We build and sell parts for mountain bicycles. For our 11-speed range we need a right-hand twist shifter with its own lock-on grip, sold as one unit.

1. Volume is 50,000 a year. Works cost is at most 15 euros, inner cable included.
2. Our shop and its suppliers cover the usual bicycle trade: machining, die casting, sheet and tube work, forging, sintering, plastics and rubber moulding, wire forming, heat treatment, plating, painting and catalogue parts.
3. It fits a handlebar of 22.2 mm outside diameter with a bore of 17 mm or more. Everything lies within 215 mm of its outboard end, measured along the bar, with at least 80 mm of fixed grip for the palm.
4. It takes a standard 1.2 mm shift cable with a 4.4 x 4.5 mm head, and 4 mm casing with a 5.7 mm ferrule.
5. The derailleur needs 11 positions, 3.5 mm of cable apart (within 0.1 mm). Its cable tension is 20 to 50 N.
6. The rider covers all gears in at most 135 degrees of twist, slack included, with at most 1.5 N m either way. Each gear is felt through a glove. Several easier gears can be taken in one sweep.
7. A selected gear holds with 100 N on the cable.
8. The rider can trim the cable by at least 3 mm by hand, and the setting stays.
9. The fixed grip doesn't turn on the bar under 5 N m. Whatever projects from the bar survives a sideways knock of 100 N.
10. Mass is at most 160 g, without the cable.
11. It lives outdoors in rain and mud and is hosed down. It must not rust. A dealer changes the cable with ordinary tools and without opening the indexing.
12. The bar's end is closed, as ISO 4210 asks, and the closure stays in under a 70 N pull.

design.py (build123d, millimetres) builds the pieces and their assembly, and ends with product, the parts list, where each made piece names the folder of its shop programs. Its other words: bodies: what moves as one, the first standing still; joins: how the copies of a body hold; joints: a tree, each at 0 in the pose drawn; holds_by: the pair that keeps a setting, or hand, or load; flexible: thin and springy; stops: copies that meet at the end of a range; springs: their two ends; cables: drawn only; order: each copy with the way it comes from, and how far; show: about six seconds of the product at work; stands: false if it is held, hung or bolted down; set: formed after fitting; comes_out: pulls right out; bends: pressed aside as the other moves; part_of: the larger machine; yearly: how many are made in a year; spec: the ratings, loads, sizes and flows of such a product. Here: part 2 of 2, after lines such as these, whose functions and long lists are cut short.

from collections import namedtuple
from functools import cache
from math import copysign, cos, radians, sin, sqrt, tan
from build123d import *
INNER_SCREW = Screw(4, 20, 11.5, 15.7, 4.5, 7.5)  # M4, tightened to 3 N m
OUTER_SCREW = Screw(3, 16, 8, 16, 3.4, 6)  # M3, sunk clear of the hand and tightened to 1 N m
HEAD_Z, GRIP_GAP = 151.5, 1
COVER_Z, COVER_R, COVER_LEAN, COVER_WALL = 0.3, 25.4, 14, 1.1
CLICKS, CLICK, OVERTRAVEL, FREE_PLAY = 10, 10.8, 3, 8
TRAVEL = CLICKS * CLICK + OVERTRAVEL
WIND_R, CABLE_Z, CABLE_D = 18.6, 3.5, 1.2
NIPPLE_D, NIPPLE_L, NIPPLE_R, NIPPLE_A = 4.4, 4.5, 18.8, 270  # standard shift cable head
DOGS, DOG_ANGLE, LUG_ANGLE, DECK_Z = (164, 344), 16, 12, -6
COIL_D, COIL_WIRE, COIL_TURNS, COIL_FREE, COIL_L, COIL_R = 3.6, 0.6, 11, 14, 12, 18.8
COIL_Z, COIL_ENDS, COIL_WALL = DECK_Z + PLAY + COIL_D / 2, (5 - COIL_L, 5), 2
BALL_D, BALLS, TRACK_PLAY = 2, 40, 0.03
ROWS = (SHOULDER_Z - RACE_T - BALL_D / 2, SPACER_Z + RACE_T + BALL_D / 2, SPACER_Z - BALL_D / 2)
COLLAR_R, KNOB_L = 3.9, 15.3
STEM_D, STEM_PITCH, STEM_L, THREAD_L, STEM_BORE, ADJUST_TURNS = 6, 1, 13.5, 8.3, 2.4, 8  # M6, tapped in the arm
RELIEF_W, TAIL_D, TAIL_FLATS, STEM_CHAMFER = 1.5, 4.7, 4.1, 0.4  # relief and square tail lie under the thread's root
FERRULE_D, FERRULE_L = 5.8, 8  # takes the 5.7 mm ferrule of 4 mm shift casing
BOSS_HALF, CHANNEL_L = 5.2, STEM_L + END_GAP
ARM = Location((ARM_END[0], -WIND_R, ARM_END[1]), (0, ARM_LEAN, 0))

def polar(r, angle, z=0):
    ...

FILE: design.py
def on_adjuster(height):
    return list((Pos(0, 0, HEAD_Z) * ARM * Pos(0, 0, height)).position)


UP, DOWN = [0, 0, 1], [0, 0, -1]
ADJUSTER_AXIS = list(Plane(ARM).z_dir)
ROW = [[f"Ball-{row * BALLS + k + 1}" for k in range(BALLS)] for row in range(len(ROWS))]
COIL_SEATS = [[x, -COIL_R, HEAD_Z + COIL_Z] for x in COIL_ENDS]
product = {
    "name": "Bicycle twist shifter with lock-on grip",
    "yearly": 50000,
    "part_of": "bicycle",
    "stands": False,

    "pieces": {
        "Housing": {"folder": "housing", "material": "PA66-GF50", "finish": "#1b1b1b plastic", "set": True,
                    "threads": [{"male": False, "d": STEM_D, "pitch": STEM_PITCH, "from": list((ARM * Pos(0, 0, -COVER_WALL)).position),
                                 "to": list((ARM * Pos(0, 0, -THREAD_L)).position)}]},
        "Cover": {"folder": "cover", "material": "PA66-GF50", "finish": "#1d1c19 paint"},
        "Inboard ring": {"folder": "inboard_ring", "material": "aluminium 6061-T6", "finish": "polished aluminium"},
        "Outboard ring": {"folder": "outboard_ring", "material": "aluminium 6061-T6", "finish": "polished aluminium"},
        "Index ring": {"folder": "index_ring", "material": "stainless steel 420", "finish": "stainless steel"},
        "Spool": {"folder": "spool", "material": "acetal (POM)", "finish": "#b8b8b0 plastic", "set": True},
        "Index spring": {"folder": "index_spring", "material": "stainless steel 420", "finish": "stainless steel", "flexible": True},
        "Bearing shell": {"folder": "bearing_shell", "material": "stainless steel 420", "finish": "stainless steel"},
        "Inner race": {"folder": "inner_race", "material": "stainless steel 420", "finish": "stainless steel"},
        "Thrust washer": {"folder": "thrust_washer", "material": "stainless spring steel 301", "finish": "stainless steel"},
        "Backlash spring": {"folder": "backlash_spring", "material": "stainless steel 304", "finish": "stainless steel"},
        "Twist core": {"folder": "twist_core", "material": "PP-GF30", "finish": "#202020 plastic"},
        "Twist rubber": {"folder": "twist_rubber", "material": "TPE", "finish": "black rubber"},
        "Adjuster": {"folder": "adjuster", "material": "aluminium 7075-T6", "finish": "polished aluminium",
                     "threads": [{"male": True, "d": STEM_D, "pitch": STEM_PITCH, "from": [0, 0, -RELIEF_W], "to": [0, 0, -THREAD_L]}]},
        "Detent spring": {"folder": "detent_spring", "material": "stainless spring steel 301", "finish": "stainless steel",
                          "flexible": True},
        "Catch ring": {"folder": "catch_ring", "material": "acetal (POM)", "finish": "#262626 plastic"},
        "Grip tube": {"folder": "grip_tube", "material": "PP-GF30", "finish": "#202020 plastic"},
        "Grip rubber": {"folder": "grip_rubber", "material": "TPE", "finish": "black rubber"},
        "Bar plug": {"folder": "bar_plug", "material": "PP", "finish": "#202020 plastic"},
        **{name: {"bought": f"ISO4762 M{screw.d}x{screw.length}", "material": "stainless steel 304", "finish": "stainless steel"}
           for name, screw in (("Clamp screw, thread lock", INNER_SCREW), ("Grip screw, thread lock", OUTER_SCREW))},
        "Ball": {"bought": f"BALL {BALL_D}", "material": "stainless steel 420"},
        # The wave washer is ordered from a spring maker by its size and load; it is no stock size
        "Wave washer": {"bought": "wave spring washer 26.7 x 30.2 x 0.3, free height 1.45, 10 N at 0.7",
                        "material": "stainless spring steel 301", "finish": "stainless steel", "grams": 0.37, "flexible": True},
        "Cable head": {"bought": "shift cable 1.2 mm with cast head 4.4 x 4.5", "material": "zinc", "finish": "zinc", "grams": 0.5},
        "Cable liner": {"bought": "PTFE cable liner 1.5 x 2.1, one end flared", "material": "PTFE", "finish": "black plastic", "grams": 0.1,
                        "flexible": True},
    },
    "bodies": {
        "frame": ["Housing-1"],
        "spool": ["Spool-1", "Index spring-1", "Cable head-1", "Bearing shell-1", "Bearing shell-2", *ROW[0], *ROW[1], *ROW[2]],
        "grip": ["Twist core-1", "Twist rubber-1", "Wave washer-1", "Thrust washer-1", "Thrust washer-2"],
        "adjuster": ["Adjuster-1"],
    },
    "joins": [
        ["Housing-1", "Index ring-1", "stake"], ["Spool-1", "Bearing shell-1", "stake"], ["Spool-1", "Bearing shell-2", "stake"],
        ["Housing-1", "Detent spring-1", "stake"], ["Cable liner-1", "Housing-1", "press"],
        ["Twist rubber-1", "Twist core-1", "overmould"], ["Grip rubber-1", "Grip tube-1", "overmould"],
        ["Catch ring-1", "Housing-1", "snap"], ["Grip tube-1", "Catch ring-1", "snap"], ["Cable head-1", "Spool-1", "snap"],
        # The rings squeeze the slotted tube ends onto the bicycle's handlebar, which is not drawn
        ["Inboard ring-1", "Housing-1", "clamp"], ["Outboard ring-1", "Grip tube-1", "clamp"],
    ],
    "joints": [
        # The leaf props against unwinding; the other way it is a detent, and must climb its notch's shoulder with about 0.1 N m
        {"name": "shift", "type": "hinge", "on": "frame", "moves": "spool", "at": [0, 0, HEAD_Z], "axis": DOWN, "range": [0, TRAVEL],
         "holds_by": ["Index spring-1", "Index ring-1"]},
        # The grip rides on the spool's hub and, by its collar, on the tube; its dogs between the spool's lugs give it this free play
        {"name": "release", "type": "hinge", "on": "spool", "moves": "grip", "at": [0, 0, HEAD_Z + DECK_Z], "axis": UP,
         "range": [0, FREE_PLAY]},
        # The detent holds the adjuster over its first 4 mm, the range in use; four more turns take it out for a cable change
        {"name": "adjust", "type": "screw", "on": "frame", "moves": "adjuster", "at": on_adjuster(0), "axis": ADJUSTER_AXIS,
         "pitch": STEM_PITCH, "range": [0, 360 * ADJUST_TURNS], "comes_out": True, "holds_by": ["Detent spring-1", "Adjuster-1"]},
    ],

    "stops": [
        {"joint": "shift", "at": 0, "between": ["Spool-1", "Housing-1"]},
        {"joint": "shift", "at": TRAVEL, "between": ["Spool-1", "Housing-1"]},
        {"joint": "release", "at": 0, "between": ["Twist core-1", "Spool-1"]},
        {"joint": "release", "at": FREE_PLAY, "between": ["Twist core-1", "Spool-1"]},
        {"joint": "adjust", "at": 0, "between": ["Adjuster-1", "Cover-1"]},
    ],
    "bends": [["Index spring-1", "Index ring-1"], ["Index spring-1", "Twist core-1"], ["Detent spring-1", "Adjuster-1"]],
    "springs": [{"copy": "Backlash spring-1", "from": ["grip", COIL_SEATS[0]], "to": ["spool", COIL_SEATS[1]]}],
    # The wire is drawn from its head to the adjuster only; it winds into the drum's groove and runs on to the derailleur
    "cables": [{"d": CABLE_D, "finish": "stainless steel", "through": [
        ["spool", [NIPPLE_L / 2, -NIPPLE_R, HEAD_Z + CABLE_Z], [1, 0, 0]], ["frame", [12, -WIND_R, HEAD_Z + CABLE_Z], [1, 0, 0]],
        ["frame", [23, -WIND_R, HEAD_Z + CABLE_Z], [1, 0, 0]], ["frame", on_adjuster(-CHANNEL_L), ADJUSTER_AXIS],
        ["frame", on_adjuster(KNOB_L - 1), ADJUSTER_AXIS]]}],

    "order": [  # the shifter is built with its tube pointing up; grease holds the balls and the races until they are on the tube
        {"put": ["Housing-1"]},
        {"put": ["Index ring-1"], "from": DOWN, "travel": 50},
        {"put": ["Cable liner-1"], "from": [0, -1, 0], "travel": 12},
        {"put": ["Detent spring-1"], "from": list(-Plane(ARM).x_dir), "travel": 14},
        {"group": "spool", "steps": [  # both radial rows are laid into their shells in plain sight, and each is shut in by its race
            {"put": ["Spool-1"]}, {"put": ["Bearing shell-1"], "from": UP, "travel": 8},
            {"put": ["Bearing shell-2"], "from": DOWN, "travel": 10},
            {"put": ["Index spring-1"], "from": DOWN, "travel": 10},
            *[{"put": ROW[0][k::2], "from": UP, "travel": 8} for k in (0, 1)], {"put": ["Inner race-1"], "from": UP, "travel": 8},
            *[{"put": ROW[1][k::2], "from": DOWN, "travel": 8} for k in (0, 1)], {"put": ["Inner race-2"], "from": DOWN, "travel": 8}]},
        {"put": ["@spool"], "from": DOWN, "travel": 60},  # a pin holds the leaf's tip in while it enters the ring
        *[{"put": ROW[2][k::2], "from": DOWN, "travel": 50} for k in (0, 1)],
        {"put": ["Thrust washer-1"], "from": DOWN, "travel": 50},
        {"put": ["Wave washer-1"], "from": DOWN, "travel": 50},
        {"put": ["Thrust washer-2"], "from": DOWN, "travel": 50},
        # Both rubbers are moulded in place on their cores, not pushed on
        {"group": "twist grip", "steps": [
            {"put": ["Twist core-1"]}, {"put": ["Twist rubber-1"], "from": DOWN, "travel": 50},
            {"put": ["Backlash spring-1"], "from": UP, "travel": 8}]},  # squeezed into its pocket, where its own force keeps it
        {"put": ["@twist grip"], "from": DOWN, "travel": 50},
        {"put": ["Catch ring-1"], "from": DOWN, "travel": 18},
        {"put": ["Cable head-1"], "from": list(polar(1, NIPPLE_A - 90)), "travel": 22},
        {"put": ["Cover-1"], "from": UP, "travel": 30},
        {"put": ["Adjuster-1"], "from": ADJUSTER_AXIS, "travel": 15},
        {"group": "inboard clamp", "steps": [
            {"put": ["Inboard ring-1"]}, {"put": ["Clamp screw, thread lock-1"], "from": [1, 0, 0], "travel": 26}]},
        {"put": ["@inboard clamp"], "from": UP, "travel": 15},
        {"group": "fixed grip", "steps": [
            {"put": ["Grip tube-1"]}, {"put": ["Grip rubber-1"], "from": UP, "travel": 110},
            {"put": ["Bar plug-1"], "from": DOWN, "travel": 20}, {"put": ["Outboard ring-1"], "from": DOWN, "travel": 12},
            {"put": ["Grip screw, thread lock-1"], "from": [1, 0, 0], "travel": 26}]},
        {"put": ["@fixed grip"], "from": DOWN, "travel": 15},
    ],
    "spec": {
        "use": "bicycle, outdoor", "size": [None, None, 189], "grams": 144,
        "loads": [{"joint": "shift", "newton_metres": 1.5},  # the highest shifting torque
                  {"on": "Adjuster-1", "newtons": 100, "way": [-v for v in ADJUSTER_AXIS], "at": on_adjuster(KNOB_L - FERRULE_L)},  # casing
                  {"on": "Adjuster-1", "newtons": 100, "way": [0, 1, 0], "at": on_adjuster(KNOB_L / 2)}],  # a knock
    },
    "show": [
        {"move": {"shift": 3 * CLICK}, "seconds": 0.6}, {"move": {"shift": CLICKS * CLICK}, "seconds": 1},
        *[{"move": move, "seconds": 0.15} for k in reversed(range(CLICKS))
          for move in ({"release": FREE_PLAY}, {"shift": k * CLICK, "release": 0})],
        {"move": {"adjust": 720}, "seconds": 0.8}, {"move": {"adjust": 0}, "seconds": 0.6},
    ],
}
